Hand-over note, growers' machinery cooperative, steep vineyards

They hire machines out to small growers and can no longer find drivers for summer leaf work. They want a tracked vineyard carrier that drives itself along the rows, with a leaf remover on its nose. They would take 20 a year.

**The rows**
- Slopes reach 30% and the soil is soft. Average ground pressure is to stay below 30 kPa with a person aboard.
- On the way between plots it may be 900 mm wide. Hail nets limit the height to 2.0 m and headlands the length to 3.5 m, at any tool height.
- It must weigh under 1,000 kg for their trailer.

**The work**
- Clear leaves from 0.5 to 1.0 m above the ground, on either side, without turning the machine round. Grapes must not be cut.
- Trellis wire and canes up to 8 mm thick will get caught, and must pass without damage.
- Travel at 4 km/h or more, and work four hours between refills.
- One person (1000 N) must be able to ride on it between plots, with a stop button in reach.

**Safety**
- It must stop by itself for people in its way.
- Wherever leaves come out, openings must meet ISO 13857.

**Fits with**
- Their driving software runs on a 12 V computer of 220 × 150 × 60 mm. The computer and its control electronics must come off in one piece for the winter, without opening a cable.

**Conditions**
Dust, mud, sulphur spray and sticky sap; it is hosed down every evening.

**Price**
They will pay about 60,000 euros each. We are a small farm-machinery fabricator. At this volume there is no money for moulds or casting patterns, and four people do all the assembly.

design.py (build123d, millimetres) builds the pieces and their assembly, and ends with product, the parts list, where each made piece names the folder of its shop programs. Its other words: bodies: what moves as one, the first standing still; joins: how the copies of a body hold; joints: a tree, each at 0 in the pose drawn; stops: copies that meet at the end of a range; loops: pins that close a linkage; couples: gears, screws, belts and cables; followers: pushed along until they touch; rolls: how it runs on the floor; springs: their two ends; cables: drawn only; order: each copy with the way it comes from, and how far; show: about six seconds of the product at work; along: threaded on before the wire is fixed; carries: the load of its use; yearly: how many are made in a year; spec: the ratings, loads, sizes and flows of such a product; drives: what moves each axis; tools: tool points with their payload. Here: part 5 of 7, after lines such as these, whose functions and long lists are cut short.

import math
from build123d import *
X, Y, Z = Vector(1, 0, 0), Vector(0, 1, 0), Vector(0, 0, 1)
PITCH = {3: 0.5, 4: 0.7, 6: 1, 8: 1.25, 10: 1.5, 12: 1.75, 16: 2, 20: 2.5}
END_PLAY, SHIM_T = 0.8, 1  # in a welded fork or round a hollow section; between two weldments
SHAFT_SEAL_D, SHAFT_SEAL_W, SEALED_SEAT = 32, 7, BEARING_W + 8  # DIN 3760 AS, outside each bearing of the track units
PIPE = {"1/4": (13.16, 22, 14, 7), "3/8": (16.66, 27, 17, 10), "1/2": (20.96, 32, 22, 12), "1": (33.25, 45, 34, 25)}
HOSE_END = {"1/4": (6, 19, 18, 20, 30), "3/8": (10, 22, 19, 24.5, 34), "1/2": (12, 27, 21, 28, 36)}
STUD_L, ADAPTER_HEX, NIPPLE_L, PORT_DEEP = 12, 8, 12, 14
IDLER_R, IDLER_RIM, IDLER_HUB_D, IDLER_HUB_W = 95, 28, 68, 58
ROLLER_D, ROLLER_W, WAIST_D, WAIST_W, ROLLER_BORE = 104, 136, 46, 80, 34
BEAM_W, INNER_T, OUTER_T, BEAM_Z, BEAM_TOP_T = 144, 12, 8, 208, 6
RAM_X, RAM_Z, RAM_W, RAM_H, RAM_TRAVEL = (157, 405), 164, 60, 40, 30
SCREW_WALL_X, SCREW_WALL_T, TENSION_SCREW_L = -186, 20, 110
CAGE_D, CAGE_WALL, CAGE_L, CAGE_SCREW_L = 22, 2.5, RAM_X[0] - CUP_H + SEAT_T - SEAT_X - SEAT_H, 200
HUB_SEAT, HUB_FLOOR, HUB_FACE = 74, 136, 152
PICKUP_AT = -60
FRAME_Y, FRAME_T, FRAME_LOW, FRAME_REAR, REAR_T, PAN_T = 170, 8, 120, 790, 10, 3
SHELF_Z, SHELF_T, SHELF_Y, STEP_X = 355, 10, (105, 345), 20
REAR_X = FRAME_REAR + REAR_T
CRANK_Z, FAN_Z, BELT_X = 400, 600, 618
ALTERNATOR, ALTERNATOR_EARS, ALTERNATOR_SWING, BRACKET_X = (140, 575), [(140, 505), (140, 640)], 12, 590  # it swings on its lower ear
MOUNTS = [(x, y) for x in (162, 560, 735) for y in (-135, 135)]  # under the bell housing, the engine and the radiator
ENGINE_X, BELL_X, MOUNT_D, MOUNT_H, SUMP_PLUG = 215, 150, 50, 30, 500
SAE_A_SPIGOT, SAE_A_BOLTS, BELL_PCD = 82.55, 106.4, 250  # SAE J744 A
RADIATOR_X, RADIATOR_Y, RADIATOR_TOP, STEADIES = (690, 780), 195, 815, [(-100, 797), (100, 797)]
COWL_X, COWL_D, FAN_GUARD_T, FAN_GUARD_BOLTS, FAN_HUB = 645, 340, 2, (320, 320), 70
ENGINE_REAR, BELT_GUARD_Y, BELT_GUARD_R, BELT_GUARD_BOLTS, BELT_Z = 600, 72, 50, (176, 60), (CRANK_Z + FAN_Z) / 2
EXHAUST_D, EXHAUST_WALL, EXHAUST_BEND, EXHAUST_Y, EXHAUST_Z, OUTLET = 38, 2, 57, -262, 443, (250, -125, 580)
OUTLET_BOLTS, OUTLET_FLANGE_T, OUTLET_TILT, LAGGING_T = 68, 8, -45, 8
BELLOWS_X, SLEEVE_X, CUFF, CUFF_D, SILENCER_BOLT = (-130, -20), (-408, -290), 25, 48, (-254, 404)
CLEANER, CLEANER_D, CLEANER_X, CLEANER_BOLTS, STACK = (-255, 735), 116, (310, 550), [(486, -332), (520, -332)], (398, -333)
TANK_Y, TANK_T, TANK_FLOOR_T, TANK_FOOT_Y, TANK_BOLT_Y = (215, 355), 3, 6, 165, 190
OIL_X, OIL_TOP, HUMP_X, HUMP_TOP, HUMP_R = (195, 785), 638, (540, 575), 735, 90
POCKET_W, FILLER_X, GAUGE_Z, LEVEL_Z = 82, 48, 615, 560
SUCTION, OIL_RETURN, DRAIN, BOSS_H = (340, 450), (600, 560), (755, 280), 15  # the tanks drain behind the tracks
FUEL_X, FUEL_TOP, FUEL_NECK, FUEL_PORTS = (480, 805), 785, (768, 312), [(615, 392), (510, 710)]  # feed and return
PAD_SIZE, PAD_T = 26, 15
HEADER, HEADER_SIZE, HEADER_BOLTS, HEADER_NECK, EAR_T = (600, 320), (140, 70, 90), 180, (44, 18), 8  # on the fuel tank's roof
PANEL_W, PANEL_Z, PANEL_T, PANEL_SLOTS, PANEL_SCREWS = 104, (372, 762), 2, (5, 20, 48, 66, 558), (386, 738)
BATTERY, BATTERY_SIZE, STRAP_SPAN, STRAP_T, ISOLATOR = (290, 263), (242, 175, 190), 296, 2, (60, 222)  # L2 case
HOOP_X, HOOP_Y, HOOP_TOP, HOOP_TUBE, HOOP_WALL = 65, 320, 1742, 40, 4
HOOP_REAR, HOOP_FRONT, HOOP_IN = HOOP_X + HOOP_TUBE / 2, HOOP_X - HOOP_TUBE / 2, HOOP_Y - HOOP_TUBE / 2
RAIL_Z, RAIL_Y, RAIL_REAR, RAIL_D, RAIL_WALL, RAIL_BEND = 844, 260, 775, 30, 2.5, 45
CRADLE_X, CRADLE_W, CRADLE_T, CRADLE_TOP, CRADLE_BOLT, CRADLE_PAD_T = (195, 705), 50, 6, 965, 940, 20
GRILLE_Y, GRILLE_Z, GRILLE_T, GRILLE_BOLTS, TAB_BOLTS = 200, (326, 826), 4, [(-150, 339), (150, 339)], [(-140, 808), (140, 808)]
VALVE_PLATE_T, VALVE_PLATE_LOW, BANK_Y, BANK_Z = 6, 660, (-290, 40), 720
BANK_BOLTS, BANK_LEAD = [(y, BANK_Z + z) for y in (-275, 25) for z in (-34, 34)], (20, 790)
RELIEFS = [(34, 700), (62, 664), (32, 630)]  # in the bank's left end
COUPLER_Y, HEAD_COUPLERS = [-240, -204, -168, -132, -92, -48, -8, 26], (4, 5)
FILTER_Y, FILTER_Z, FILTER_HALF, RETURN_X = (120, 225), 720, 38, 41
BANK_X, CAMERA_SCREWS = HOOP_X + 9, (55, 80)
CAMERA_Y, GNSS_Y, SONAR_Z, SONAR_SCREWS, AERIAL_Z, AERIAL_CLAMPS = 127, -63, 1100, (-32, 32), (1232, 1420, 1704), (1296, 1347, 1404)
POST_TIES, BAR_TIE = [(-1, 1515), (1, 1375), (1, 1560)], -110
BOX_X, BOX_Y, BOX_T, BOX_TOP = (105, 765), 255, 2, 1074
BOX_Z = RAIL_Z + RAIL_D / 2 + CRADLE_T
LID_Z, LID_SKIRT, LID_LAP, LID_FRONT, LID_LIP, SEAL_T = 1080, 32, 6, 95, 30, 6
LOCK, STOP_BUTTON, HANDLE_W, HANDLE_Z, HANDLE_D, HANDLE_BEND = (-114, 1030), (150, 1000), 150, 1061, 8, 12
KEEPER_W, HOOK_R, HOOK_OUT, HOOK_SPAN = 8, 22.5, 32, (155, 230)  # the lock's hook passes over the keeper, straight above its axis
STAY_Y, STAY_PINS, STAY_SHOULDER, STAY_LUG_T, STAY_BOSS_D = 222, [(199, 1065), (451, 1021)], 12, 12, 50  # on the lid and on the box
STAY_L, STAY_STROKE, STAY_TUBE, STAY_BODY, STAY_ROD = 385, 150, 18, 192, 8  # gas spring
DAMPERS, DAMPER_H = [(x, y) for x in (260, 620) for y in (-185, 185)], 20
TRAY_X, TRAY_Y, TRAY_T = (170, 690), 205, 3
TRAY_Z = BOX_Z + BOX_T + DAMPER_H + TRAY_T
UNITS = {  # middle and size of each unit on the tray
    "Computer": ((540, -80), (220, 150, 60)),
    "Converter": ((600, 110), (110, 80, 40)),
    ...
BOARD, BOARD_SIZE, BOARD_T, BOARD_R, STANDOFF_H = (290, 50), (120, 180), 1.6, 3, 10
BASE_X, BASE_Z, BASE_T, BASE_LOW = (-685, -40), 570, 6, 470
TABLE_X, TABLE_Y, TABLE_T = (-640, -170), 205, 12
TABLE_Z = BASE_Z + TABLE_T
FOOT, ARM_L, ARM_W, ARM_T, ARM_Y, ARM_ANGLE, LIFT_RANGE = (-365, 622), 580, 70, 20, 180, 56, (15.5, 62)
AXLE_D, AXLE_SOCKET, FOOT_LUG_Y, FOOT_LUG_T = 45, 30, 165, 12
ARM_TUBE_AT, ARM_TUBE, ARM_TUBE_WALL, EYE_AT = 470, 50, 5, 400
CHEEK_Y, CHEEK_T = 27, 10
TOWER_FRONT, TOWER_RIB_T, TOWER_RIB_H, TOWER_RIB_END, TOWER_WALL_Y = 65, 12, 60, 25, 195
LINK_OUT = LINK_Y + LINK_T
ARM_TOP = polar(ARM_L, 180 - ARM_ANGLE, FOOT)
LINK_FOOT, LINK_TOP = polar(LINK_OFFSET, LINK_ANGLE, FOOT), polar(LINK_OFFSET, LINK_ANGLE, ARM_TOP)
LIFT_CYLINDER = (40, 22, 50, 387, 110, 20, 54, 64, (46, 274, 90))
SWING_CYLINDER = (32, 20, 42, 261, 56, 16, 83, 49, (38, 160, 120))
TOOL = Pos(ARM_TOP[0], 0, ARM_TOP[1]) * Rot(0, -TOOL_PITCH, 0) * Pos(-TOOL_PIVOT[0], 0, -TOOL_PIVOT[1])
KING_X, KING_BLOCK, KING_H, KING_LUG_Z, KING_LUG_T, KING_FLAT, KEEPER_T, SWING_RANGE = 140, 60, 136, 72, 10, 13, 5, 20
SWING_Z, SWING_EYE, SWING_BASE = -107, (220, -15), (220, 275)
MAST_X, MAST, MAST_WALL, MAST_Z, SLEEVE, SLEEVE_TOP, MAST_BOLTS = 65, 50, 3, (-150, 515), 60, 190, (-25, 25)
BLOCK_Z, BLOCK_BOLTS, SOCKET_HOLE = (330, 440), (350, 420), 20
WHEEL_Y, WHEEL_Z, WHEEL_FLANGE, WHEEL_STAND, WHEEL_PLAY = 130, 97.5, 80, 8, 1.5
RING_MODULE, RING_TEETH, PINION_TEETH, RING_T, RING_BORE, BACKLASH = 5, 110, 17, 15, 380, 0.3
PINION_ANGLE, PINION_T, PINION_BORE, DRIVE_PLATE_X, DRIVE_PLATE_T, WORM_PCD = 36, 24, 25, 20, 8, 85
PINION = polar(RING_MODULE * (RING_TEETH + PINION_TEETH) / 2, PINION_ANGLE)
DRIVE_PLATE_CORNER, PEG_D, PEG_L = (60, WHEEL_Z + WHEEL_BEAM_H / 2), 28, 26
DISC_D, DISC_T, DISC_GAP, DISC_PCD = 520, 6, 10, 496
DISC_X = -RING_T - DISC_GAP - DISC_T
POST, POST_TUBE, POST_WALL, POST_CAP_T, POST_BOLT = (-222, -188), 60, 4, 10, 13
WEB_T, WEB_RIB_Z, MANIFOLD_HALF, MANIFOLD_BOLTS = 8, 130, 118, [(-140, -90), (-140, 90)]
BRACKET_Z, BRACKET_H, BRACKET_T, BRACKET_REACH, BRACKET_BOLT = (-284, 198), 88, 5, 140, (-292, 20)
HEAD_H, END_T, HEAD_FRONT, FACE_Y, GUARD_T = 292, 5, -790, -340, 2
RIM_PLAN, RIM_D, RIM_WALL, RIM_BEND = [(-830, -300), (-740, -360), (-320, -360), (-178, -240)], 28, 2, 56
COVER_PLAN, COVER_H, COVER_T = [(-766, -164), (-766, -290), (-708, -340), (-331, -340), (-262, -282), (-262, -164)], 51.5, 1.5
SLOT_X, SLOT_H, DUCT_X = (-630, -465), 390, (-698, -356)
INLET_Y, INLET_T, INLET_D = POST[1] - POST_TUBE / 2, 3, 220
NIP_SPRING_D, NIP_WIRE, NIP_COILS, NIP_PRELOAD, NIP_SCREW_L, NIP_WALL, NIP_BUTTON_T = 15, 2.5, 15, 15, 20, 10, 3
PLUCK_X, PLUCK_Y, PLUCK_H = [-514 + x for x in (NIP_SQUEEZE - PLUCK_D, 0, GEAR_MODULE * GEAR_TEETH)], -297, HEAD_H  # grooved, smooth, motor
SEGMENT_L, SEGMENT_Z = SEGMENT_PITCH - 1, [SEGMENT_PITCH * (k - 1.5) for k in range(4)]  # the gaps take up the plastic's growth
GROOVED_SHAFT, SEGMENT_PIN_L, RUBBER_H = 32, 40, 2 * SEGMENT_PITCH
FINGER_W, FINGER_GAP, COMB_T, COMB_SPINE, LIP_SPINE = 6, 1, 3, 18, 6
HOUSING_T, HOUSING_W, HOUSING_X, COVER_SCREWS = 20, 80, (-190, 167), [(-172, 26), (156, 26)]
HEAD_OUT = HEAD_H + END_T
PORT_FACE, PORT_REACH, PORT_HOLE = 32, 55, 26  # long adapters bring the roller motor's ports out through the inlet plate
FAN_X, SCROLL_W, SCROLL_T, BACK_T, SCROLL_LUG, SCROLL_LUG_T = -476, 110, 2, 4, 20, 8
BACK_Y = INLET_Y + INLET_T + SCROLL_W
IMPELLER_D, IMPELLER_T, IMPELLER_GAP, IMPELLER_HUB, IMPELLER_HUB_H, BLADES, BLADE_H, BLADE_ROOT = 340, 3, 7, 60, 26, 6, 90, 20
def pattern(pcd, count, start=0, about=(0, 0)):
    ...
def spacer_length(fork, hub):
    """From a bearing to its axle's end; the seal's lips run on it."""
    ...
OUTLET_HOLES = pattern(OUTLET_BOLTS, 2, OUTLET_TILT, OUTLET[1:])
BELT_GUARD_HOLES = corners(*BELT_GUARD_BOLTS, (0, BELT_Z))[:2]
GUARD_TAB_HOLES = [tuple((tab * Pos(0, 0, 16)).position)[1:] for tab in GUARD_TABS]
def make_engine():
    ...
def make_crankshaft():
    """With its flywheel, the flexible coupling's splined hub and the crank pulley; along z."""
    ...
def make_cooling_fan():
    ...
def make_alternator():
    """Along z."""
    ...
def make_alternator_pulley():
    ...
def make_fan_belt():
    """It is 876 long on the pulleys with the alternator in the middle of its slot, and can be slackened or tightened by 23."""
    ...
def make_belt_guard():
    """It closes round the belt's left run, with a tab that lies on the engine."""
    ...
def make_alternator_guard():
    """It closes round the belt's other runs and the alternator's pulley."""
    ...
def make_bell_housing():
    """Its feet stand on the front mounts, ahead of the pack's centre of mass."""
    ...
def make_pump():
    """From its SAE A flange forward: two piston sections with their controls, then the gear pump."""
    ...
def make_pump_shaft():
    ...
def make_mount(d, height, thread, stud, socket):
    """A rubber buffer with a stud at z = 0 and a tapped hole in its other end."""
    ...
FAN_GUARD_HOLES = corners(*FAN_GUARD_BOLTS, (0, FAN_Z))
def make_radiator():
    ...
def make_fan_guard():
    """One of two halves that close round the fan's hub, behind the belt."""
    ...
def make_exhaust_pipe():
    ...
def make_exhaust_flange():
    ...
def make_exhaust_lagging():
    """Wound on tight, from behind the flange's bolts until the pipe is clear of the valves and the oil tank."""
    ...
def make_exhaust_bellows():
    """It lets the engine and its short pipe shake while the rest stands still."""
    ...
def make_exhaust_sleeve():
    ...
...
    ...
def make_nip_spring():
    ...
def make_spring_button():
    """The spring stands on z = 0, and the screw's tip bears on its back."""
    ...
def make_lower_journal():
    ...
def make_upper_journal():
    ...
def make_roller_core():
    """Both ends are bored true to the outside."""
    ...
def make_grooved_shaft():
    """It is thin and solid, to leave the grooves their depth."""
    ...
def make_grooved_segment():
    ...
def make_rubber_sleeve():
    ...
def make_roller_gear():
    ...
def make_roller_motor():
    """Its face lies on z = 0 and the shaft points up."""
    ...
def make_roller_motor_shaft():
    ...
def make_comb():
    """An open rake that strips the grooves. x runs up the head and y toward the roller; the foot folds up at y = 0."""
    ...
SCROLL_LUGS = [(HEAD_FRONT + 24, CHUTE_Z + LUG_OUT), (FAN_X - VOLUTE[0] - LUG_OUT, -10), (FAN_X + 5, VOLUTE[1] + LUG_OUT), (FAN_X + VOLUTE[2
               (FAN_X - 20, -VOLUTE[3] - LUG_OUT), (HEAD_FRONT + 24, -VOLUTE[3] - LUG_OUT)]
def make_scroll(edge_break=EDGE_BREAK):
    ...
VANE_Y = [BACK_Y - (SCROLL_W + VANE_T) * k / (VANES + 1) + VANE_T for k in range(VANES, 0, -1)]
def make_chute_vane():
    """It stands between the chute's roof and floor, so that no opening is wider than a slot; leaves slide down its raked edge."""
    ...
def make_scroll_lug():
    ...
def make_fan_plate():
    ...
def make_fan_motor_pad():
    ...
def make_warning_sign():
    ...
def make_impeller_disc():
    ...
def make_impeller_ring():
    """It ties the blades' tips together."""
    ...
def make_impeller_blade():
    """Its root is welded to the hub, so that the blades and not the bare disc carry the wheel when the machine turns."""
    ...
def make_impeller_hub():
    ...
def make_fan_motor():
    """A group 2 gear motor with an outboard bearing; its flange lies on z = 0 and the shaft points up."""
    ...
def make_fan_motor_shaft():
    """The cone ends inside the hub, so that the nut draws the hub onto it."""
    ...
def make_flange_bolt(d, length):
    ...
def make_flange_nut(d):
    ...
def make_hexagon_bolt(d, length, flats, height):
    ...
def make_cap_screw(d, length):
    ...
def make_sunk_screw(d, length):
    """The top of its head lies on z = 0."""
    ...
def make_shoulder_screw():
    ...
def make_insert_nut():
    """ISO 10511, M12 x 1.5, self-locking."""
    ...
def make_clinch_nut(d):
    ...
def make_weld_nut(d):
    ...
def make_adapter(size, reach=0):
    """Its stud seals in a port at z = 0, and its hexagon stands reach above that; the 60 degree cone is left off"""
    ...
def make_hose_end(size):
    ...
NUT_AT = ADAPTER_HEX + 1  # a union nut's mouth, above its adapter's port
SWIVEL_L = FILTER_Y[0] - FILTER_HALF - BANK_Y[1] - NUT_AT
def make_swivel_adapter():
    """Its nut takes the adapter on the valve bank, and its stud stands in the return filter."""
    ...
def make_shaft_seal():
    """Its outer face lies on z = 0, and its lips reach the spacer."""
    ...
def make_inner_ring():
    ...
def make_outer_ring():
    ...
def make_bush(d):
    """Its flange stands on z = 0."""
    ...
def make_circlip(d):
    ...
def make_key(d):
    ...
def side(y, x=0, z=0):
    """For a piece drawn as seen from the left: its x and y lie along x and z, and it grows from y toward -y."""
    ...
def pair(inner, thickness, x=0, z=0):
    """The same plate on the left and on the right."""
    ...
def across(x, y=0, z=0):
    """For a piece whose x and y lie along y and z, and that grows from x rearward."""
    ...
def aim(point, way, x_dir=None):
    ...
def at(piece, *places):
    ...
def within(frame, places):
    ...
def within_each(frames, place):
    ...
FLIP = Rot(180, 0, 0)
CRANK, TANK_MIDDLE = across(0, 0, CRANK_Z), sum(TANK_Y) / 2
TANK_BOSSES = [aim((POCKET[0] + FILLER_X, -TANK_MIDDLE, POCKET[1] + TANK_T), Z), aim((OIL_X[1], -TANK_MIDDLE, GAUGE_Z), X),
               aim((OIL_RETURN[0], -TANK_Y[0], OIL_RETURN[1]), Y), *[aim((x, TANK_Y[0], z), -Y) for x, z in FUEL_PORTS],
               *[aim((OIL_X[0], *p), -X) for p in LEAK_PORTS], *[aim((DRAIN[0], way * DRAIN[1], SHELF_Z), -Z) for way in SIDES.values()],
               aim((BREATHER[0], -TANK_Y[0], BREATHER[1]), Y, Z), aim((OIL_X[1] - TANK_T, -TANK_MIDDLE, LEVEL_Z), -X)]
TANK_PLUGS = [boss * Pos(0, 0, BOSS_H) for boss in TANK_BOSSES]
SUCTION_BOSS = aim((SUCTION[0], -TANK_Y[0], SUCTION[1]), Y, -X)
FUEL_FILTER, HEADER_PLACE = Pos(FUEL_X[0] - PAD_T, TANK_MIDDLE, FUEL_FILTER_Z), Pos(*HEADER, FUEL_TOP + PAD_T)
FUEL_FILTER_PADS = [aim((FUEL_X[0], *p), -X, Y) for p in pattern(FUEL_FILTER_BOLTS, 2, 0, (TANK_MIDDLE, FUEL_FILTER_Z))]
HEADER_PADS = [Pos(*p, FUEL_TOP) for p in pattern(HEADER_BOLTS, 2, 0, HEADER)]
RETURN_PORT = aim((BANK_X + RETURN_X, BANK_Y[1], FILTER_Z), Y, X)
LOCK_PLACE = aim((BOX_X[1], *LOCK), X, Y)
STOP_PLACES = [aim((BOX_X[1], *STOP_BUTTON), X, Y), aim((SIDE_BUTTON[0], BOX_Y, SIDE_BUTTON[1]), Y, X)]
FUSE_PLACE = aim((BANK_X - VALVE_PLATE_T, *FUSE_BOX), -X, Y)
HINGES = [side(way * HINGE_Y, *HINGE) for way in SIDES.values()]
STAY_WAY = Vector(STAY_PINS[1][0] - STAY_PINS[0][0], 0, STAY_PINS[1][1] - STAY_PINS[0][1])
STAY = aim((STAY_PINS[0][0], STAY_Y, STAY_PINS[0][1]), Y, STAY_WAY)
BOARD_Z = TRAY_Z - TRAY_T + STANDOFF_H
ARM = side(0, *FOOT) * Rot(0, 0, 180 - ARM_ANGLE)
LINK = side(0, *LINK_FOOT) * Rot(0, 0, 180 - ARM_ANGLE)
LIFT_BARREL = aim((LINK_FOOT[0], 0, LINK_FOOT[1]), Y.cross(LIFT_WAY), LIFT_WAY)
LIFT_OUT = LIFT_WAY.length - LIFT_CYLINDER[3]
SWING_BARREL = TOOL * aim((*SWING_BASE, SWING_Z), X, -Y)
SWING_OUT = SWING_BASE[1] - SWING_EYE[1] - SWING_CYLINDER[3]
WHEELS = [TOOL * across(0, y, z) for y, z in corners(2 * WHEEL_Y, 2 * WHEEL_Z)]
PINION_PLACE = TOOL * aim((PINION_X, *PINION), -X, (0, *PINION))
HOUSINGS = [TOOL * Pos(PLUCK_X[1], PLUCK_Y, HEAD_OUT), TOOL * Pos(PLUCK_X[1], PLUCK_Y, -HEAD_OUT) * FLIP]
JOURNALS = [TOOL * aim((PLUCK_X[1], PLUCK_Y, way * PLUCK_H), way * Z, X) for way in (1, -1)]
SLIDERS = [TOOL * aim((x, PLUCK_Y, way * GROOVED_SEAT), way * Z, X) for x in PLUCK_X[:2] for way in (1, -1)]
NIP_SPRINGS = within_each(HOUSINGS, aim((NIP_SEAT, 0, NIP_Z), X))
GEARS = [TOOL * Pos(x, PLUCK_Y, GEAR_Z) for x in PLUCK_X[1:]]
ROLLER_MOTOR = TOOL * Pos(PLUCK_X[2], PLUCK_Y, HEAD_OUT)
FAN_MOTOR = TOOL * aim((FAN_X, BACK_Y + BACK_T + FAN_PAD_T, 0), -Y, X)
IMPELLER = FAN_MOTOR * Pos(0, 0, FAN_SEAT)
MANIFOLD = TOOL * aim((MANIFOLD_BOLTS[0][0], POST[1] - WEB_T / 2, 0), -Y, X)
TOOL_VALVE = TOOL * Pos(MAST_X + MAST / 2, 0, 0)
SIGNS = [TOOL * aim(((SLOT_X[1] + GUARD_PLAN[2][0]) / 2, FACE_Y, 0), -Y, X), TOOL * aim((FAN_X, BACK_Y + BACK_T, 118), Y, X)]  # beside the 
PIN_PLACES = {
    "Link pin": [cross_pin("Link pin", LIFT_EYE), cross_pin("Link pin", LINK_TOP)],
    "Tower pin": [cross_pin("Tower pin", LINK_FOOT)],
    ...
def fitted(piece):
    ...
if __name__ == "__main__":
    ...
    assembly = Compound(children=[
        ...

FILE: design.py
        *at(make_tank_pad(), *[Pos(*p, OIL_TOP) for p in CLEANER_BOLTS], *[across(FUEL_X[1], TANK_MIDDLE, z) for z in PANEL_SCREWS], *FUEL_FILTER_PADS, *HEADER_PADS),  # Tank pad
        *at(make_weld_boss("1/2"), *TANK_BOSSES),  # Weld boss
        SUCTION_BOSS * make_weld_boss("1"),  # Suction boss-1
        SUCTION_BOSS * Pos(0, 0, BOSS_H) * make_suction_elbow(),  # Suction elbow-1
        TANK_PLUGS[0] * make_tank_plug(),  # Filler plug-1
        TANK_PLUGS[1] * make_tank_plug(),  # Sight glass-1
        *at(make_tank_plug(bored=True), *TANK_PLUGS[2:7]),  # Hose union
        *at(make_tank_plug(), *TANK_PLUGS[7:9]),  # Drain plug
        TANK_PLUGS[9] * make_breather(),  # Breather-1
        across(OIL_X[1], -TANK_MIDDLE, LEVEL_Z) * make_socket_plug(),  # Level plug-1
        Pos(0, 0, SHELF_Z) * make_fuel_tank_floor(),  # Fuel tank floor-1
        side(TANK_Y[1]) * make_fuel_tank_face(),  # Fuel tank face-1
        side(TANK_Y[0] + TANK_T) * make_fuel_tank_back(),  # Fuel tank back-1
        side(TANK_MIDDLE) * make_fuel_tank_wrap(),  # Fuel tank wrap-1
        across(FUEL_X[1] - TANK_T, TANK_MIDDLE) * make_fuel_tank_end(),  # Fuel tank end-1
        Pos(*FUEL_NECK, FUEL_TOP) * make_fuel_neck(),  # Fuel neck-1
        Pos(*FUEL_NECK, FUEL_TOP) * make_fuel_cap(),  # Fuel cap-1
        FUEL_FILTER * make_fuel_filter(),  # Fuel filter-1
        HEADER_PLACE * make_header_tank(),  # Header tank-1
        HEADER_PLACE * Pos(0, 0, HEADER_SIZE[2] + HEADER_NECK[1]) * make_pressure_cap(),  # Pressure cap-1
        aim((FUEL_X[1] + PAD_T + 2, TANK_MIDDLE, 0), -X, -Y) * make_rear_panel(),  # Slotted panel-1
        Pos(*BATTERY, SHELF_Z) * make_battery_tray(),  # Battery tray-1
        Pos(*BATTERY, SHELF_Z + STRAP_T) * make_battery(),  # Battery-1
        side(BATTERY[1], BATTERY[0], SHELF_Z + STRAP_T) * make_battery_strap(),  # Battery strap-1
        Pos(*ISOLATOR, SHELF_Z) * make_isolator(),  # Isolator-1
        make_engine(),  # Engine-1
        CRANK * make_crankshaft(),  # Crankshaft-1
        across(0, 0, FAN_Z) * make_cooling_fan(),  # Cooling fan-1
        across(0, *ALTERNATOR) * make_alternator(),  # Alternator-1
        across(0, *ALTERNATOR) * make_alternator_pulley(),  # Alternator pulley-1
        across(BELT_X) * make_fan_belt(),  # Fan belt-1
        Pos(0, 0, BELT_Z) * FLIP * make_belt_guard(),  # Belt guard-1
        make_alternator_guard(),  # Alternator guard-1
        CRANK * make_bell_housing(),  # Bell housing-1
        Pos(BELL_X, 0, CRANK_Z) * make_pump(),  # Pump stack-1
        CRANK * make_pump_shaft(),  # Pump shaft-1
        make_radiator(),  # Radiator-1
        *at(make_fan_guard(), *[across(COWL_X - FAN_GUARD_T, 0, FAN_Z) * Rot(0, 0, turn) for turn in (180, 0)]),  # Fan guard
        *at(make_mount(MOUNT_D, MOUNT_H, 10, 28, 12), *[aim((*p, SHELF_Z + MOUNT_H), -Z) for p in MOUNTS]),  # Rubber mount
        make_exhaust_pipe(),  # Exhaust pipe-1
        across(OUTLET[0] - OUTLET_FLANGE_T, *OUTLET[1:]) * make_exhaust_flange(),  # Exhaust flange-1
        make_exhaust_lagging(),  # Exhaust lagging-1
        across(sum(BELLOWS_X) / 2, EXHAUST_Y, EXHAUST_Z) * make_exhaust_bellows(),  # Exhaust bellows-1
        across(SILENCER_X + 1, EXHAUST_Y, EXHAUST_Z) * make_link_pipe(),  # Link pipe-1
        across(sum(SLEEVE_X) / 2, EXHAUST_Y, EXHAUST_Z) * make_exhaust_sleeve(),  # Exhaust sleeve-1
        aim((SILENCER_X, EXHAUST_Y, EXHAUST_Z), -X, Y) * make_silencer(),  # Silencer-1
        make_air_cleaner(),  # Air cleaner-1
        Pos(*STACK, CLEANER[1] + 35) * make_intake_stack(),  # Intake stack-1
        across(REAR_X) * make_grille(),  # Grille-1
        *at(make_hoop_post(), Pos(HOOP_X, -HOOP_Y) * Rot(0, 0, 180), Pos(HOOP_X, HOOP_Y)),  # Hoop post
        *at(make_post_crush_tube(), *fitted("Post crush tube")),  # Post crush tube
        side(0, HOOP_X, HOOP_TOP - HOOP_TUBE / 2) * make_hoop_bar(),  # Hoop bar-1
        side(0, HOOP_X, RAIL_Z) * make_hoop_brace(),  # Hoop brace-1
        across(BANK_X - VALVE_PLATE_T) * make_valve_plate(),  # Valve plate-1
        Pos(0, 0, RAIL_Z) * make_rack_rail(),  # Rack rail-1
        *at(make_grille_tab(), *[across(REAR_X - TAB_T, *p) for p in TAB_BOLTS]),  # Grille tab
        *at(make_cradle(), *[across(x) for x in CRADLE_X]),  # Cradle
        *at(make_cradle_pad(), *[place for x in CRADLE_X for place in pair(BOX_Y, CRADLE_PAD_T, x, CRADLE_BOLT)]),  # Cradle pad
        Pos(BANK_X, 0, 0) * make_valve_bank(),  # Valve bank-1
        *at(make_relief_valve(), *fitted("Relief valve")),  # Relief valve
        *at(make_coupler("1/4"), *fitted("Quick coupler")),  # Quick coupler
        *at(make_coupler("1/2"), *fitted("Head coupler")),  # Head coupler
        *at(make_oil_filter(), *[Pos(BANK_X, y, FILTER_Z) for y in FILTER_Y]),  # Oil filter
        RETURN_PORT * Pos(0, 0, NUT_AT) * make_swivel_adapter(),  # Swivel adapter-1
        FUSE_PLACE * make_fuse_box(),  # Fuse box-1
        Pos(HOOP_X, CAMERA_Y, HOOP_TOP - HOOP_TUBE) * make_camera(),  # Camera-1
        *at(make_sonar(), *[aim((HOOP_FRONT, way * HOOP_Y, SONAR_Z), -X, -way * Z) for way in (-1, 1)]),  # Ultrasonic sensor
        Pos(HOOP_X, GNSS_Y, HOOP_TOP) * make_gnss_antenna(),  # GNSS antenna-1
        Pos(HOOP_FRONT - AERIAL_D / 2, -HOOP_Y) * make_aerial(),  # Radio aerial-1
        *at(make_aerial_band(), *[Pos(HOOP_X, -HOOP_Y, z) for z in AERIAL_CLAMPS]),  # Aerial band
        *at(make_hoop_tie(), *[Pos(HOOP_X, way * HOOP_Y, z) for way, z in POST_TIES], aim((HOOP_X, BAR_TIE, HOOP_TOP - HOOP_TUBE / 2), Y, Z)),  # Hoop tie
        make_box_body(),  # Box body-1
        across(BOX_X[0]) * make_box_front(),  # Box front-1
        across(BOX_X[1] - BOX_T) * make_box_rear(),  # Box rear-1
        Pos(0, 0, LID_Z) * FLIP * make_lid(),  # Box lid-1
        Pos(0, 0, LID_Z - BOX_T - SEAL_T) * make_lid_seal(),  # Lid seal-1
        Pos(BOX_X[1] + LID_LAP, 0, HANDLE_Z) * make_lid_handle(),  # Lid handle-1
        side(LOCK[0] + KEEPER_W / 2) * make_keeper(),  # Lock keeper-1
        side(STAY_Y + STAY_SHOULDER / 2 + STAY_LUG_T, *STAY_PINS[0]) * make_stay_lug(),  # Stay lug-1
        side(BOX_Y - BOX_T, *STAY_PINS[1]) * make_stay_boss(),  # Stay boss-1
        STAY * make_gas_spring_tube(),  # Gas spring tube-1
        STAY * Pos(STAY_WAY.length, 0) * make_gas_spring_rod(),  # Gas spring rod-1
        *at(make_hinge_leaf(), *HINGES),  # Hinge leaf
        *at(make_hinge_knuckle(), *HINGES),  # Hinge knuckle
        LOCK_PLACE * make_lock_barrel(),  # Lock barrel-1
        LOCK_PLACE * Rot(0, 0, 90) * make_lock_plug(),  # Lock plug-1
        LOCK_PLACE * Pos(0, 0, -18) * make_lock_cam(),  # Lock cam-1
        LOCK_PLACE * Pos(0, 0, -BOX_T - 3) * make_panel_nut(19, 22, 3),  # Lock nut-1
        *at(make_stop_body(), *STOP_PLACES),  # Stop button body
        *at(make_stop_head(), *STOP_PLACES),  # Stop button head
        *at(make_spacer(29, 22, 6), *within_each(STOP_PLACES, Pos(0, 0, -BOX_T - 6))),  # Stop button nut
        *at(make_mount(20, DAMPER_H, 6, 18, 8), *[Pos(*p, BOX_Z + BOX_T) for p in DAMPERS], *[across(RADIATOR_X[1], *p) for p in STEADIES]),  # Damper
        Pos(0, 0, TRAY_Z - TRAY_T) * make_tray(),  # Tray-1
        Pos(*UNITS["Computer"][0], TRAY_Z) * make_unit(UNITS["Computer"][1], finned=True),  # Computer-1
        Pos(*UNITS["Converter"][0], TRAY_Z) * make_unit(UNITS["Converter"][1]),  # Converter-1
        Pos(*UNITS["Safety relay"][0], TRAY_Z) * make_unit(UNITS["Safety relay"][1]),  # Safety relay-1
        Pos(*UNITS["Scanner relay"][0], TRAY_Z) * make_unit(UNITS["Scanner relay"][1]),  # Scanner relay-1
        Pos(*UNITS["Inertial unit"][0], TRAY_Z) * make_unit(UNITS["Inertial unit"][1]),  # Inertial unit-1
        Pos(*UNITS["Radio receiver"][0], TRAY_Z) * make_unit(UNITS["Radio receiver"][1]),  # Radio receiver-1
        *at(make_spacer(4.2, 3, STANDOFF_H), *[Pos(*p, TRAY_Z - TRAY_T) for p in BOARD_SCREWS]),  # Standoff
        Pos(*BOARD, BOARD_Z) * make_valve_board(),  # Valve driver board-1
        make_arm_base(),  # Arm base-1
        *at(make_base_rib(), *pair(FRAME_Y - FRAME_T, FRAME_T)),  # Base rib
        Pos(0, 0, BASE_Z) * make_table(),  # Arm table-1
        *at(make_foot_lug(), *pair(FOOT_LUG_Y - FOOT_LUG_T, FOOT_LUG_T, *FOOT)),  # Foot lug
        *at(make_tower(), *pair(LINK_OUT + 0.5, CHEEK_T, *LINK_FOOT)),  # Tower
        across(LINK_FOOT[0] - TOWER_FRONT - TOWER_RIB_T, 0, TABLE_Z) * make_tower_rib(),  # Tower rib-1
        across(TABLE_X[1], 0, TABLE_Z) * make_tower_wall(),  # Tower wall-1
        *at(make_arm_axle(), side(0, *FOOT), side(0, *ARM_TOP)),  # Arm axle
        *at(make_arm_pin(), *[aim((x, way * (ARM_Y + ARM_T + 0.5), z), -way * Y) for x, z in (FOOT, ARM_TOP) for way in (-1, 1)]),  # Arm pin
        *at(make_arm(), ARM * Pos(0, 0, ARM_Y), ARM * Pos(0, 0, -ARM_Y) * FLIP),  # Lift arm
        ARM * Pos(ARM_TUBE_AT, 0) * make_arm_tube(),  # Arm tube-1
        *at(make_eye_lug(), ARM * Pos(EYE_AT, 0, LINK_OUT - CHEEK_T), ARM * Pos(EYE_AT, 0, -LINK_OUT)),  # Eye lug
        *at(make_top_link(), LINK * Pos(0, 0, LINK_OUT) * FLIP, LINK * Pos(0, 0, -LINK_OUT)),  # Top link
        LIFT_BARREL * make_cylinder_barrel(*LIFT_CYLINDER),  # Lift cylinder barrel-1
        LIFT_BARREL * Pos(LIFT_OUT, 0) * make_cylinder_rod(*LIFT_CYLINDER),  # Lift cylinder rod-1
        *at(make_link_pin(), *PIN_PLACES["Link pin"]),  # Link pin
        *at(make_tower_pin(), *PIN_PLACES["Tower pin"]),  # Tower pin
        *at(make_king_pin(), *PIN_PLACES["King pin"]),  # King pin
        *at(make_lever_pin(), *PIN_PLACES["Lever pin"]),  # Lever pin
        *at(make_channel_pin(), *PIN_PLACES["Channel pin"]),  # Channel pin
        *at(make_carrier_cheek(), *within(TOOL, pair(CHEEK_Y - CHEEK_T, CHEEK_T))),  # Carrier cheek
        TOOL * Pos(KING_X, 0) * make_king_block(),  # King block-1
        TOOL * Pos(0, 0, SWING_Z) * make_swing_channel(),  # Swing channel-1
        SWING_BARREL * make_cylinder_barrel(*SWING_CYLINDER),  # Swing cylinder barrel-1
        SWING_BARREL * Pos(SWING_OUT, 0) * make_cylinder_rod(*SWING_CYLINDER),  # Swing cylinder rod-1
        TOOL * Pos(MAST_X, 0) * make_mast_sleeve(),  # Mast sleeve-1
        TOOL * Pos(0, 0, KING_LUG_Z) * make_king_lug(),  # King lug-1
        TOOL * Pos(0, 0, KING_LUG_Z + KING_LUG_T) * make_pin_keeper(),  # Pin keeper-1
        *at(make_swing_lever(), TOOL * Pos(0, 0, -KING_LUG_Z - KING_LUG_T), TOOL * Pos(0, 0, 2 * SWING_Z + KING_LUG_Z)),  # Swing lever
        *at(make_wheel_beam(), *[TOOL * across(WHEEL_STAND, 0, z) for z in (WHEEL_Z, -WHEEL_Z)]),  # Wheel beam
        TOOL * across(DRIVE_PLATE_X) * make_drive_plate(),  # Drive plate-1
        TOOL * Pos(MAST_X, 0) * make_mast(),  # Mast-1
        *at(make_mast_crush_tube(), *fitted("Mast crush tube")),  # Mast crush tube
        TOOL_VALVE * make_tool_valve(),  # Tool valve-1
        TOOL_VALVE * Pos(88, 5, BLOCK_Z[1] + 18) * make_flow_knob(),  # Flow knob-1
        TOOL * across(DRIVE_PLATE_X + DRIVE_PLATE_T, *PINION) * make_worm_drive(),  # Swivel drive-1
        PINION_PLACE * make_worm_shaft(),  # Swivel drive shaft-1
        PINION_PLACE * make_pinion(),  # Pinion-1
        *at(make_proximity_switch(50), *[TOOL * across(2, *p) for p in SWITCH_PLACES]),  # End switch
        *at(make_guide_wheel(), *WHEELS),  # Guide wheel
        *at(make_guide_stud(), *WHEELS),  # Guide wheel stud
        TOOL * across(-RING_T) * make_ring_gear(),  # Ring gear-1
        TOOL * across(DISC_X) * make_disc(),  # Swivel disc-1
        TOOL * side(POST[1] + WEB_T / 2) * make_head_web(),  # Head web-1
        *at(make_head_rib(), *[TOOL * Pos(0, 0, z - DISC_T / 2) for z in (WEB_RIB_Z, -WEB_RIB_Z)]),  # Head rib
        TOOL * Pos(*POST) * make_head_post(),  # Head post-1
        *at(make_post_cap(), TOOL * Pos(*POST, POST_END), TOOL * Pos(*POST, -POST_END - POST_CAP_T)),  # Post cap
        *at(make_head_bracket(), *[TOOL * Pos(*POST, z) for z in BRACKET_Z]),  # Head bracket
        MANIFOLD * make_manifold(),  # Head manifold-1
        TOOL * side(INLET_Y + INLET_T) * make_inlet_plate(),  # Inlet plate-1
        *at(make_end_plate(), TOOL * Pos(0, 0, HEAD_H), TOOL * Pos(0, 0, -HEAD_OUT)),  # End plate
        *at(make_duct_wall(), *[TOOL * across(x) for x in DUCT_X]),  # Duct wall
        TOOL * aim(LIP_ROOT, LIP_WAY.cross(Z), LIP_WAY) * make_duct_lip(),  # Duct lip-1
        TOOL * make_guard(),  # Leaf guard-1
        *at(make_head_rim(), *[TOOL * Pos(0, 0, way * (HEAD_OUT + RIM_D / 2)) for way in (1, -1)]),  # Head rim
        TOOL * side(BACK_Y) * make_scroll(),  # Fan scroll-1
        *at(make_chute_vane(), *[TOOL * side(y) for y in VANE_Y]),  # Chute vane

        TOOL * side(BACK_Y + BACK_T) * make_fan_plate(),  # Fan plate-1
        *at(make_warning_sign(), *SIGNS),  # Warning sign
        *at(make_scroll_lug(), *[TOOL * side(BACK_Y, *p) for p in SCROLL_LUGS]),  # Scroll lug
        FAN_MOTOR * make_fan_motor_pad(),  # Fan motor pad-1
        FAN_MOTOR * make_fan_motor(),  # Fan motor-1
        FAN_MOTOR * make_fan_motor_shaft(),  # Fan motor shaft-1
        IMPELLER * make_impeller_hub(),  # Impeller hub-1
        IMPELLER * make_impeller_disc(),  # Impeller disc-1
        *at(make_impeller_blade(), *[IMPELLER * Rot(0, 0, 360 * k / BLADES) * side(IMPELLER_T / 2, 0, IMPELLER_T) for k in range(BLADES)]),  # Impeller blade
        IMPELLER * Pos(0, 0, IMPELLER_T + BLADE_H) * make_impeller_ring(),  # Impeller ring-1
        HOUSINGS[0] * make_bearing_housing(),  # Bearing housing-1
        HOUSINGS[1] * make_lower_housing(),  # Lower housing-1
        HOUSINGS[1] * Pos(MOTOR_AT, 0, HOUSING_T) * make_wash_cover(),  # Wash cover-1
        *at(make_bearing_block(), *SLIDERS),  # Bearing block
        *at(make_nip_spring(), *NIP_SPRINGS),  # Nip spring
        *at(make_spring_button(), *NIP_SPRINGS),  # Spring button
        JOURNALS[0] * make_upper_journal(),  # Upper journal-1
        JOURNALS[1] * make_lower_journal(),  # Lower journal-1
        TOOL * Pos(PLUCK_X[1], PLUCK_Y) * make_roller_core(),  # Roller core-1
        TOOL * Pos(PLUCK_X[0], PLUCK_Y) * make_grooved_shaft(),  # Grooved shaft-1
        *at(make_grooved_segment(), *[TOOL * Pos(PLUCK_X[0], PLUCK_Y, z) for z in SEGMENT_Z]),  # Grooved segment
        TOOL * Pos(PLUCK_X[1], PLUCK_Y) * make_rubber_sleeve(),  # Rubber sleeve-1
        TOOL * aim((PLUCK_X[0] + COMB_T / 2, INLET_Y, 0), -X, -Z) * make_comb(),  # Comb-1
        ROLLER_MOTOR * make_roller_motor(),  # Roller motor-1
        ROLLER_MOTOR * make_roller_motor_shaft(),  # Roller motor shaft-1
        *at(make_roller_gear(), *GEARS),  # Roller gear
        TOOL * Pos(0, 0, HEAD_OUT + COVER_H) * FLIP * make_gear_cover(),  # Gear cover-1
        *at(make_inner_ring(), *fitted("Bearing inner ring")),  # Bearing inner ring
        *at(make_outer_ring(), *fitted("Bearing outer ring")),  # Bearing outer ring
        *at(make_bush(20), *fitted("Bush 20")),  # Bush 20
        *at(make_bush(25), *fitted("Bush 25")),  # Bush 25
        *at(make_circlip(16), *fitted("Circlip 16")),  # Circlip 16
        *at(make_circlip(20), *fitted("Circlip 20")),  # Circlip 20
        *at(make_circlip(25), *fitted("Circlip 25")),  # Circlip 25
        *at(make_key(16), *fitted("Key 5x5x16")),  # Key 5x5x16
        *at(make_key(25), *fitted("Key 8x7x20")),  # Key 8x7x20
        *at(make_key(35), *fitted("Key 10x8x56")),  # Key 10x8x56
        *at(make_spacer(6, 3.6, SEGMENT_PIN_L), *fitted("Spring pin")),  # Spring pin
        *at(make_spacer(18, 10.5, DISC_GAP), *fitted("Disc spacer")),  # Disc spacer
        *at(make_spacer(12, 6.4, COVER_H - COVER_T - HOUSING_T), *fitted("Cover spacer")),  # Cover spacer
        *at(make_spacer(SHAFT_SEAL_D, 25.1, spacer_length(BEAM_W, ROLLER_W)), *fitted("Roller spacer")),  # Roller spacer
        *at(make_spacer(SHAFT_SEAL_D, 25.1, spacer_length(RAM_W, IDLER_HUB_W)), *fitted("Idler spacer")),  # Idler spacer
        *at(make_shaft_seal(), *fitted("Shaft seal")),  # Shaft seal
        *at(make_spacer(30, 17, 3), *fitted("Washer M16")),  # Washer M16
        *at(make_spacer(24, 13, 2.5), *fitted("Washer M12")),  # Washer M12
        *at(make_spacer(PEG_D, 13, PEG_L), *fitted("Stop sleeve")),  # Stop sleeve
        *at(make_spacer(30, 10.5, SHIM_T), *fitted("Shim washer")),  # Shim washer
        *at(make_spacer(12, 4.3, 1), *fitted("Washer M4")),  # Washer M4
        *at(make_lead_socket("TNC"), *fitted("Socket TNC")),  # Socket TNC
        *at(make_socket_nut("TNC"), *fitted("Socket nut TNC")),  # Socket nut TNC
        *at(make_lead_plug("TNC"), *fitted("Plug TNC")),  # Plug TNC
        *at(make_lead_socket("M12"), *fitted("Socket M12")),  # Socket M12
        *at(make_socket_nut("M12"), *fitted("Socket nut M12")),  # Socket nut M12
        *at(make_lead_plug("M12"), *fitted("Plug M12")),  # Plug M12
        *at(make_lead_socket("M23"), *fitted("Socket M23")),  # Socket M23
        *at(make_socket_nut("M23"), *fitted("Socket nut M23")),  # Socket nut M23
        *at(make_lead_plug("M23"), *fitted("Plug M23")),  # Plug M23
        *at(make_panel_nut(12, 17, 4), *fitted("Switch nut")),  # Switch nut
        *at(make_grommet(), *fitted("Grommet")),  # Grommet
        *at(make_adapter("1/4"), *fitted("Adapter DN6")),  # Adapter DN6
        *at(make_adapter("3/8"), *fitted("Adapter DN10")),  # Adapter DN10
        *at(make_adapter("1/2"), *fitted("Adapter DN12")),  # Adapter DN12
        *at(make_adapter("3/8", PORT_REACH), *fitted("Long adapter DN10")),  # Long adapter DN10
        *at(make_hose_end("1/4"), *fitted("Hose end DN6")),  # Hose end DN6
        *at(make_hose_end("3/8"), *fitted("Hose end DN10")),  # Hose end DN10
        *at(make_socket_plug(), *fitted("Port plug")),  # Port plug
        *at(make_tube_plug(), *fitted("Tube plug")),  # Tube plug
        *at(make_star_knob(), *fitted("Star knob")),  # Star knob
        *at(make_hexagon_bolt(20, TENSION_SCREW_L, 30, 12.5), *fitted("Tension screw")),  # Tension screw
        *at(make_flange_bolt(6, 10), *fitted("Bolt M6x10")),  # Bolt M6x10
        *at(make_flange_bolt(6, 12), *fitted("Bolt M6x12")),  # Bolt M6x12
        *at(make_flange_bolt(6, 16), *fitted("Bolt M6x16")),  # Bolt M6x16
        *at(make_flange_bolt(8, 16), *fitted("Bolt M8x16")),  # Bolt M8x16
        *at(make_flange_bolt(8, 20), *fitted("Bolt M8x20")),  # Bolt M8x20
        *at(make_flange_bolt(8, 25), *fitted("Bolt M8x25")),  # Bolt M8x25
        *at(make_flange_bolt(8, 35), *fitted("Bolt M8x35")),  # Bolt M8x35
        *at(make_flange_bolt(10, 16), *fitted("Bolt M10x16")),  # Bolt M10x16
        *at(make_flange_bolt(10, 20), *fitted("Bolt M10x20")),  # Bolt M10x20
        *at(make_flange_bolt(10, 25), *fitted("Bolt M10x25")),  # Bolt M10x25
        *at(make_flange_bolt(10, 30), *fitted("Bolt M10x30")),  # Bolt M10x30
        *at(make_flange_bolt(10, 40), *fitted("Bolt M10x40")),  # Bolt M10x40
        *at(make_flange_bolt(12, 30), *fitted("Bolt M12x30")),  # Bolt M12x30
        *at(make_flange_bolt(12, 40), *fitted("Bolt M12x40")),  # Bolt M12x40
        *at(make_flange_bolt(12, 80), *fitted("Bolt M12x80")),  # Bolt M12x80
        *at(make_cap_screw(3, 6), *fitted("Screw M3x6")),  # Screw M3x6
        *at(make_cap_screw(4, 8), *fitted("Screw M4x8")),  # Screw M4x8
        *at(make_cap_screw(4, 10), *fitted("Screw M4x10")),  # Screw M4x10
        *at(make_cap_screw(6, 20), *fitted("Screw M6x20")),  # Screw M6x20
        *at(make_cap_screw(6, 45), *fitted("Screw M6x45")),  # Screw M6x45
        *at(make_cap_screw(8, NIP_SCREW_L), *fitted("Screw M8x20")),  # Screw M8x20
        *at(make_cap_screw(16, CAGE_SCREW_L), *fitted("Screw M16x200")),  # Screw M16x200
        *at(make_sunk_screw(8, 25), *fitted("Sunk screw M8x25")),  # Sunk screw M8x25
        *at(make_sunk_screw(6, 16), *fitted("Sunk screw M6x16")),  # Sunk screw M6x16
        *at(make_shoulder_screw(), *fitted("Shoulder screw")),  # Shoulder screw
        *at(make_flange_nut(6), *fitted("Nut M6")),  # Nut M6
        *at(make_flange_nut(12), *fitted("Nut M12")),  # Nut M12
        *at(make_insert_nut(), *fitted("Nut M12x1.5")),  # Nut M12x1.5
        *at(make_panel_nut(16, 24, 14.8), *fitted("Nut M16")),  # Nut M16
        *at(make_panel_nut(20, 30, 10), *fitted("Lock nut M20")),  # Lock nut M20
        *at(make_clinch_nut(4), *fitted("Clinch nut M4")),  # Clinch nut M4
        *at(make_clinch_nut(6), *fitted("Clinch nut M6")),  # Clinch nut M6
        *at(make_weld_nut(8), *fitted("Weld nut M8")),  # Weld nut M8
        *at(make_weld_nut(10), *fitted("Weld nut M10")),  # Weld nut M10
        *at(make_weld_nut(8), *fitted("Stainless weld nut M8")),  # Stainless weld nut M8
    ])


# The product

S355, S235, DC01, STAINLESS = "structural steel S355", "mild steel S235", "steel DC01", "stainless steel 304"
CRMO, C45, ACETAL = "alloy steel 42CrMo4", "steel C45", "acetal (POM)"
YELLOW, ORANGE, BLACK, GREY, ZINC = "#f2b21c paint", "#f28410 paint", "#1d2024 paint", "#6f7478 paint", "zinc steel"
MADE = {
    (S355, YELLOW): "Frame side, Cross tube, Shelf, Shelf rib, Rear plate, Hoop socket, Socket plate, Inner beam plate, Outer beam plate, "
                    "Beam top, Ram guide, Fork guide, Screw wall, Axle boss, Axle saddle, Scanner fender",
    (S235, YELLOW): "Belly pan, Nose plate, Motor bridge, Deck, Silencer shroud, Shroud end, Oil tank floor, Oil tank face, Oil tank back, Oil tank wrap, "
                    "Filler pocket, Pocket cheek, Hatch ring, Tank hatch, Tank pad, Fuel tank floor, Fuel tank face, Fuel tank back, Fuel tank wrap, "
                    "Fuel tank end, Lid handle, Lock keeper, Stay lug",
    (DC01, YELLOW): "Slotted panel, Box body, Box front, Box rear, Box lid",
    (S355, BLACK): "Ram, Fork leg, Hub cap, Hoop post, Hoop bar, Hoop brace, Arm table, Foot lug, Tower, Arm axle, Lift arm, Arm tube, Eye lug, "
                   "Top link, Carrier cheek, King block, Base rib, Tower rib, Tower wall",
    (S235, BLACK): "Platform rim, Platform tread, Platform foot, Platform lug, Grille, Valve plate, Rack rail, Grille tab, Cradle, Battery tray, Battery strap, Exhaust pipe, "
                   "Exhaust flange, Link pipe, Post crush tube, Arm base, Swing channel",
    (S355, ORANGE): "Mast sleeve, King lug, Pin keeper, Swing lever, Drive plate, Wheel beam",
    (S235, ORANGE): "Head bracket",
    (DC01, ORANGE): "Gear cover",
    (DC01, BLACK): "Fan guard, Belt guard, Alternator guard",
    (S235, GREY): "Access cover",
    (S355, "#9aa0a5 paint"): "Swivel disc, Head web, Head rib, Head post, Post cap",
    (S355, ZINC): "Mast, Bearing block",
    (S235, ZINC): "Mast crush tube, Cage tube",
    (C45, BLACK): "Drive hub, Idler",
    (C45, ZINC): "Track roller, Spring seat, Spring cup, Stay boss, Spring button",
    (C45, "bright steel"): "Roller axle, Idler axle",
    (CRMO, ZINC): "Arm pin, Link pin, Tower pin, King pin, Lever pin, Channel pin, Ring gear",
    ("case-hardening steel 16MnCr5", "blackened steel"): "Pinion, Roller gear",
    ("wear steel 450 HB", BLACK): "Sprocket",
    ("spring steel", BLACK): "Recoil spring",
    ("spring steel", ZINC): "Nip spring",
    (STAINLESS, "brushed stainless steel"): "Inlet plate, End plate, Duct wall, Leaf guard, Head rim, Fan scroll, Fan plate, Fan motor pad, Scroll lug, "
                                            "Duct lip, Upper journal, Lower journal, Roller core, Comb, Grooved shaft, Chute vane, Wash cover, "
                                            "Impeller hub, Impeller disc, Impeller blade, Impeller ring",
    ("aluminium 6061-T6", "aluminium"): "Bearing housing, Lower housing",
    ("aluminium 5052-H32", "aluminium"): "Tray",
    (ACETAL, "black plastic"): "Top guide, Cradle pad",
    (ACETAL, "#74736e plastic"): "Grooved segment",
    ("rubber NBR", "black rubber"): "Hatch gasket",
    ("rubber NBR", "#a3a097 rubber"): "Rubber sleeve",
    ("foam", "black rubber"): "Lid seal",
    ("FR4", "green"): "Valve driver board",
}


def thread(d, start, way, length, male=False, pitch=None):
    return {"male": male, "d": d, "pitch": pitch or PITCH[d], "from": tuple(start), "to": tuple(Vector(start) + way * length)}


def bought(name, material, finish, grams, *threads, **more):
    return {"bought": name, "material": material, "finish": finish, "grams": grams, **({"threads": list(threads)} if threads else {}), **more}


def flange_bolt(d, length):
    grams = round(0.0062 * d * d * (length + 2.4 * d), 1)
    return bought(f"hex flange bolt M{d} x {length}, class 8.8, zinc plated, DIN 6921", "steel, class 8.8", ZINC, grams, thread(d, (0, 0, 0), -Z, length, True))


O = (0, 0, 0)
G = {size: dict(d=PIPE[size][0], pitch=pitch) for size, pitch in (("1/4", 1.337), ("3/8", 1.337), ("1/2", 1.814), ("1", 2.309))}  # ISO 228 pipe threads
TRACK_MOTOR = "orbital wheel motor 200 cm3, 175 bar, with spring-applied disc brake, taper roller bearings and shaft seal"
DIESEL = "three-cylinder diesel engine 18 kW at 3000 rpm with starter, lift pump, fuel solenoid, 12 V throttle actuator, warning switches, fan and flexible pump coupling"
DYNAMO = "alternator 12 V 40 A with regulator, speed output and pulley"
PUMPS = "tandem variable piston pump 2 x 8 cm3 with 12 V proportional controls, brake release valve, charge pump and 10 cm3 gear pump, SAE A"
LIFT_RAM = "hydraulic cylinder 40/22 x 110, cross tube ends for 20 mm pins, load-holding valve, built-in CAN stroke sensor 12 V, 180 bar"
SWING_RAM = "hydraulic cylinder 32/20 x 56, cross tube ends for 16 mm pins, load-holding valve, built-in CAN stroke sensor 12 V, 180 bar"
WORM = "orbital motor 8 cm3 with self-locking worm gearbox 40:1"
GEAR_MOTOR, ORBITAL = "hydraulic gear motor 8 cm3, group 2, 3000 rpm, with outboard bearing and 1:8 taper shaft", "orbital motor 32 cm3, 800 rpm, 16 mm shaft, G3/8 side ports"
GUIDE = "V guide wheel, 90 degrees, with double-row angular ball bearing and eccentric M16 stud"
CAM_LOCK, E_STOP = "quarter-turn key lock, 19 mm barrel, hooked cam, IP65", "mushroom stop switch for a 22 mm hole, latching, two NC contacts, IP67"
CLEANER_UNIT, FLOW_VALVE = "dry air cleaner 4.5 inch with mounting band, elbow, rain cap and clogging switch", "flow control and swivel valve block with 60 bar cross reliefs, 12 V, 40 l/min"
GAS_SPRING = f"gas spring with eyes {STAY_ROD}/{STAY_TUBE}, stroke {STAY_STROKE}, length {STAY_L}, 250 N"
STEEL_HINGE = "steel hinge 60 mm, one leaf to screw and one to weld"
BEARING = "sealed ball bearing 6205-2RS C3, 25 x 52 x 15"
BOUGHT = {
    "Rubber track": bought("rubber track 180 x 72 x 38 with steel cords and cores", "rubber", "#55585c rubber", 31000),
    "Lashing ring": bought("weld-on lashing ring 2 t", S355, YELLOW, 700),
    "Track motor": bought(TRACK_MOTOR, "cast iron", BLACK, 17500, thread(12, (-58, 0, PICKUP_AT), X, 18, pitch=1)),
    "Track motor shaft": bought(TRACK_MOTOR, "steel", "bright steel", 1300, thread(12, (0, 0, HUB_FLOOR - 2), -Z, 28)),
    "Speed pickup": bought("Hall speed sensor M12 x 1, 12 V", "stainless steel", "bright steel", 40, thread(12, O, Z, 50, True, 1)),
    "Weld boss": bought("weld-on half coupling G1/2", S235, YELLOW, 50, thread(start=(0, 0, BOSS_H), way=-Z, length=BOSS_H, **G["1/2"])),
    "Suction boss": bought("weld-on half coupling G1", S235, YELLOW, 85, thread(start=(0, 0, BOSS_H), way=-Z, length=BOSS_H, **G["1"])),
    "Suction elbow": bought("adjustable hose elbow G1, 25 mm bore", "steel", ZINC, 300, thread(start=O, way=-Z, length=12, male=True, **G["1"])),
    "Drain plug": bought("magnetic drain plug G1/2 with sealing ring", "steel", ZINC, 85, thread(start=O, way=-Z, length=12, male=True, **G["1/2"])),
    "Filler plug": bought("filler plug G1/2 with sealing ring", "steel", YELLOW, 70, thread(start=O, way=-Z, length=12, male=True, **G["1/2"])),
    "Breather": bought("tank breather filter 10 um with splash baffle, on an adjustable G1/2 elbow", "steel", BLACK, 190, thread(start=O, way=-Z, length=12, male=True, **G["1/2"])),
    **{name: bought("hexagon socket plug DIN 908 G1/2 with sealing ring", "steel", finish, 48, thread(start=O, way=-Z, length=PORT_DEEP, male=True, **G["1/2"]))
       for name, finish in (("Level plug", YELLOW), ("Port plug", ZINC))},
    **{f"{kind} DN{HOSE_END[size][0]}": bought(f"{kind.lower()} G{size}, sealed stud and 60 degree cone, BS 5200", "steel", ZINC, grams,
                                                thread(start=O, way=-Z, length=STUD_L, male=True, **G[size]),
                                                thread(start=Z * (reach + ADAPTER_HEX), way=Z, length=NIPPLE_L, male=True, **G[size]))
       for kind, size, reach, grams in (("Adapter", "1/4", 0, 35), ("Adapter", "3/8", 0, 48), ("Adapter", "1/2", 0, 77), ("Long adapter", "3/8", PORT_REACH, 175))},
    **{f"Hose end DN{HOSE_END[size][0]}": bought(f"crimped hose end with G{size} union nut, BS 5200", "steel", ZINC, grams, thread(start=O, way=Z, length=NIPPLE_L - 1, **G[size]))
       for size, grams in (("1/4", 65), ("3/8", 100))},
    "Swivel adapter": bought("swivel adapter G1/2, sealed stud and union nut, BS 5200", "steel", ZINC, 120, thread(start=O, way=Z, length=NIPPLE_L - 1, **G["1/2"]),
                             thread(start=Z * SWIVEL_L, way=Z, length=STUD_L, male=True, **G["1/2"])),
    "Sight glass": bought("oil sight glass G1/2", "aluminium", "aluminium", 25, thread(start=O, way=-Z, length=12, male=True, **G["1/2"])),
    "Hose union": bought("hose union G1/2", "steel", ZINC, 70, thread(start=O, way=-Z, length=12, male=True, **G["1/2"])),
    "Fuel neck": bought("weld-on filler neck M48 x 2", S235, YELLOW, 110, thread(48, (0, 0, 34), -Z, 20, True, 2)),
    "Fuel cap": bought("vented fuel cap M48 x 2", "PA6", "black plastic", 70, thread(48, (0, 0, 16), Z, 18, pitch=2)),
    "Fuel filter": bought("diesel filter 10 um with water separator, drain cock and hand primer", "aluminium", "aluminium", 750),
    "Header tank": bought("pressurised coolant header tank 0.7 l with M44 x 3 neck, bleed and make-up spigots", "PP", "white plastic", 180,
                          thread(HEADER_NECK[0], Z * (HEADER_SIZE[2] + HEADER_NECK[1]), -Z, 16, True, 3)),
    "Pressure cap": bought("coolant cap M44 x 3 with 0.9 bar relief and vacuum valves", "PA6", "black plastic", 45, thread(HEADER_NECK[0], O, -Z, 14, pitch=3)),
    "Battery": bought("lead-acid starter battery 12 V 60 Ah, L2", "PP", "black plastic", 15000),
    "Isolator": bought("battery isolator switch 12 V 250 A with 40 A fuse", "PA6", "red plastic", 300),
    "Engine": bought(DIESEL, "cast iron", "#33383d paint", 65000, *[thread(10, (ENGINE_X, *p), X, 25) for p in pattern(BELL_PCD, 4, 45, (0, CRANK_Z))],
                     *[thread(10, (*p, SHELF_Z + MOUNT_H), Z, 12) for p in MOUNTS[2:4]], *[thread(8, (OUTLET[0], *p), X, 16) for p in OUTLET_HOLES],
                     *[thread(6, (ENGINE_REAR, *p), -X, deep) for holes, deep in ((BELT_GUARD_HOLES, 14), (GUARD_TAB_HOLES, ENGINE_REAR - BRACKET_X)) for p in holes]),
    "Alternator": bought(DYNAMO, "aluminium", "aluminium", 2200, *[thread(8, (y - ALTERNATOR[0], z - ALTERNATOR[1], BRACKET_X), -Z, 18) for y, z in ALTERNATOR_EARS]),
    "Alternator pulley": bought(DYNAMO, "steel", ZINC, 800),
    "Crankshaft": bought(DIESEL, "steel", "bright steel", 17000),
    "Cooling fan": bought(DIESEL, "PA6", "black plastic", 1200),
    "Fan belt": bought("V-belt Z 33.5, 10 x 6, datum length 872", "rubber", "black rubber", 55),
    "Bell housing": bought("bell housing with feet for SAE A pump", "aluminium", "aluminium", 3500, *[thread(10, (*p, BELL_X), Z, 20) for p in pattern(SAE_A_BOLTS, 2)],
                           *[thread(10, (y, SHELF_Z + MOUNT_H - CRANK_Z, x), Y, 12) for x, y in MOUNTS[:2]]),
    "Pump stack": bought(PUMPS, "cast iron", "#33383d paint", 21000),
    "Pump shaft": bought(PUMPS, "steel", "bright steel", 600),
    "Radiator": bought("combined water radiator and oil cooler with cold-start bypass, bleed spigot, drain cock and fan shroud", "aluminium", BLACK, 11000, *[thread(10, (*p, SHELF_Z + MOUNT_H), Z, 32) for p in MOUNTS[4:]],
                       *[thread(6, (COWL_X, *p), X, 14) for p in FAN_GUARD_HOLES], *[thread(6, (RADIATOR_X[1], *p), -X, 22) for p in STEADIES]),
    "Rubber mount": bought("bonded buffer mount 50 x 30, M10 stud and tapped hole", "steel and rubber", "black rubber", 150,
                           thread(10, O, -Z, 28, True), thread(10, (0, 0, MOUNT_H), -Z, 12)),
    "Exhaust lagging": bought("glass fibre exhaust lagging for 38 mm pipe, 8 thick, foil-faced, oil-tight, 650 C", "glass fibre felt", "#33383d paint", 120),
    "Exhaust bellows": bought("flexible exhaust bellows 38 x 110 with clamp cuffs", STAINLESS, "blackened steel", 300),
    "Exhaust sleeve": bought("exhaust band clamp 38 x 118, a lapped sleeve with two screws", STAINLESS, "bright steel", 320),
    "Silencer": bought("tubular silencer 60 x 280, 38 mm inlet, with 45 degree turn-down tail and M8 lug", "aluminised steel", GREY, 1400, thread(8, (*SILENCER_LUG, SILENCER_NECK), Z, 10)),
    "Air cleaner": bought(CLEANER_UNIT, "PP", "#3a4148 plastic", 1300),
    "Intake stack": bought(CLEANER_UNIT, "PP", "#3a4148 plastic", 500),
    "Valve bank": bought("manifold, 210 bar, with four cartridge solenoid valves 12 V 1.5 A: unloader, lift, swing and head, priority flow regulator, throttles "
                         "and a separate drain gallery", "aluminium", "#33383d paint", 13500,
                         *[thread(20, (x, BANK_Y[0], z), Y, 24, pitch=1.5) for x, z in RELIEFS], *[thread(8, (0, *p), X, 18) for p in BANK_BOLTS],
                         *[thread(start=(0, y, BANK_Z), way=X, length=PORT_DEEP, **G[coupler_size(k)]) for k, y in enumerate(COUPLER_Y)],
                         thread(start=(RETURN_X, BANK_Y[1], FILTER_Z), way=-Y, length=PORT_DEEP, **G["1/2"])),
    # the pump's is set to 210 bar, those of lift and swing to 180
    "Relief valve": bought("adjustable cartridge relief valve M20 x 1.5, 100 to 250 bar", "steel", ZINC, 160, thread(20, O, -Z, 22, True, 1.5)),
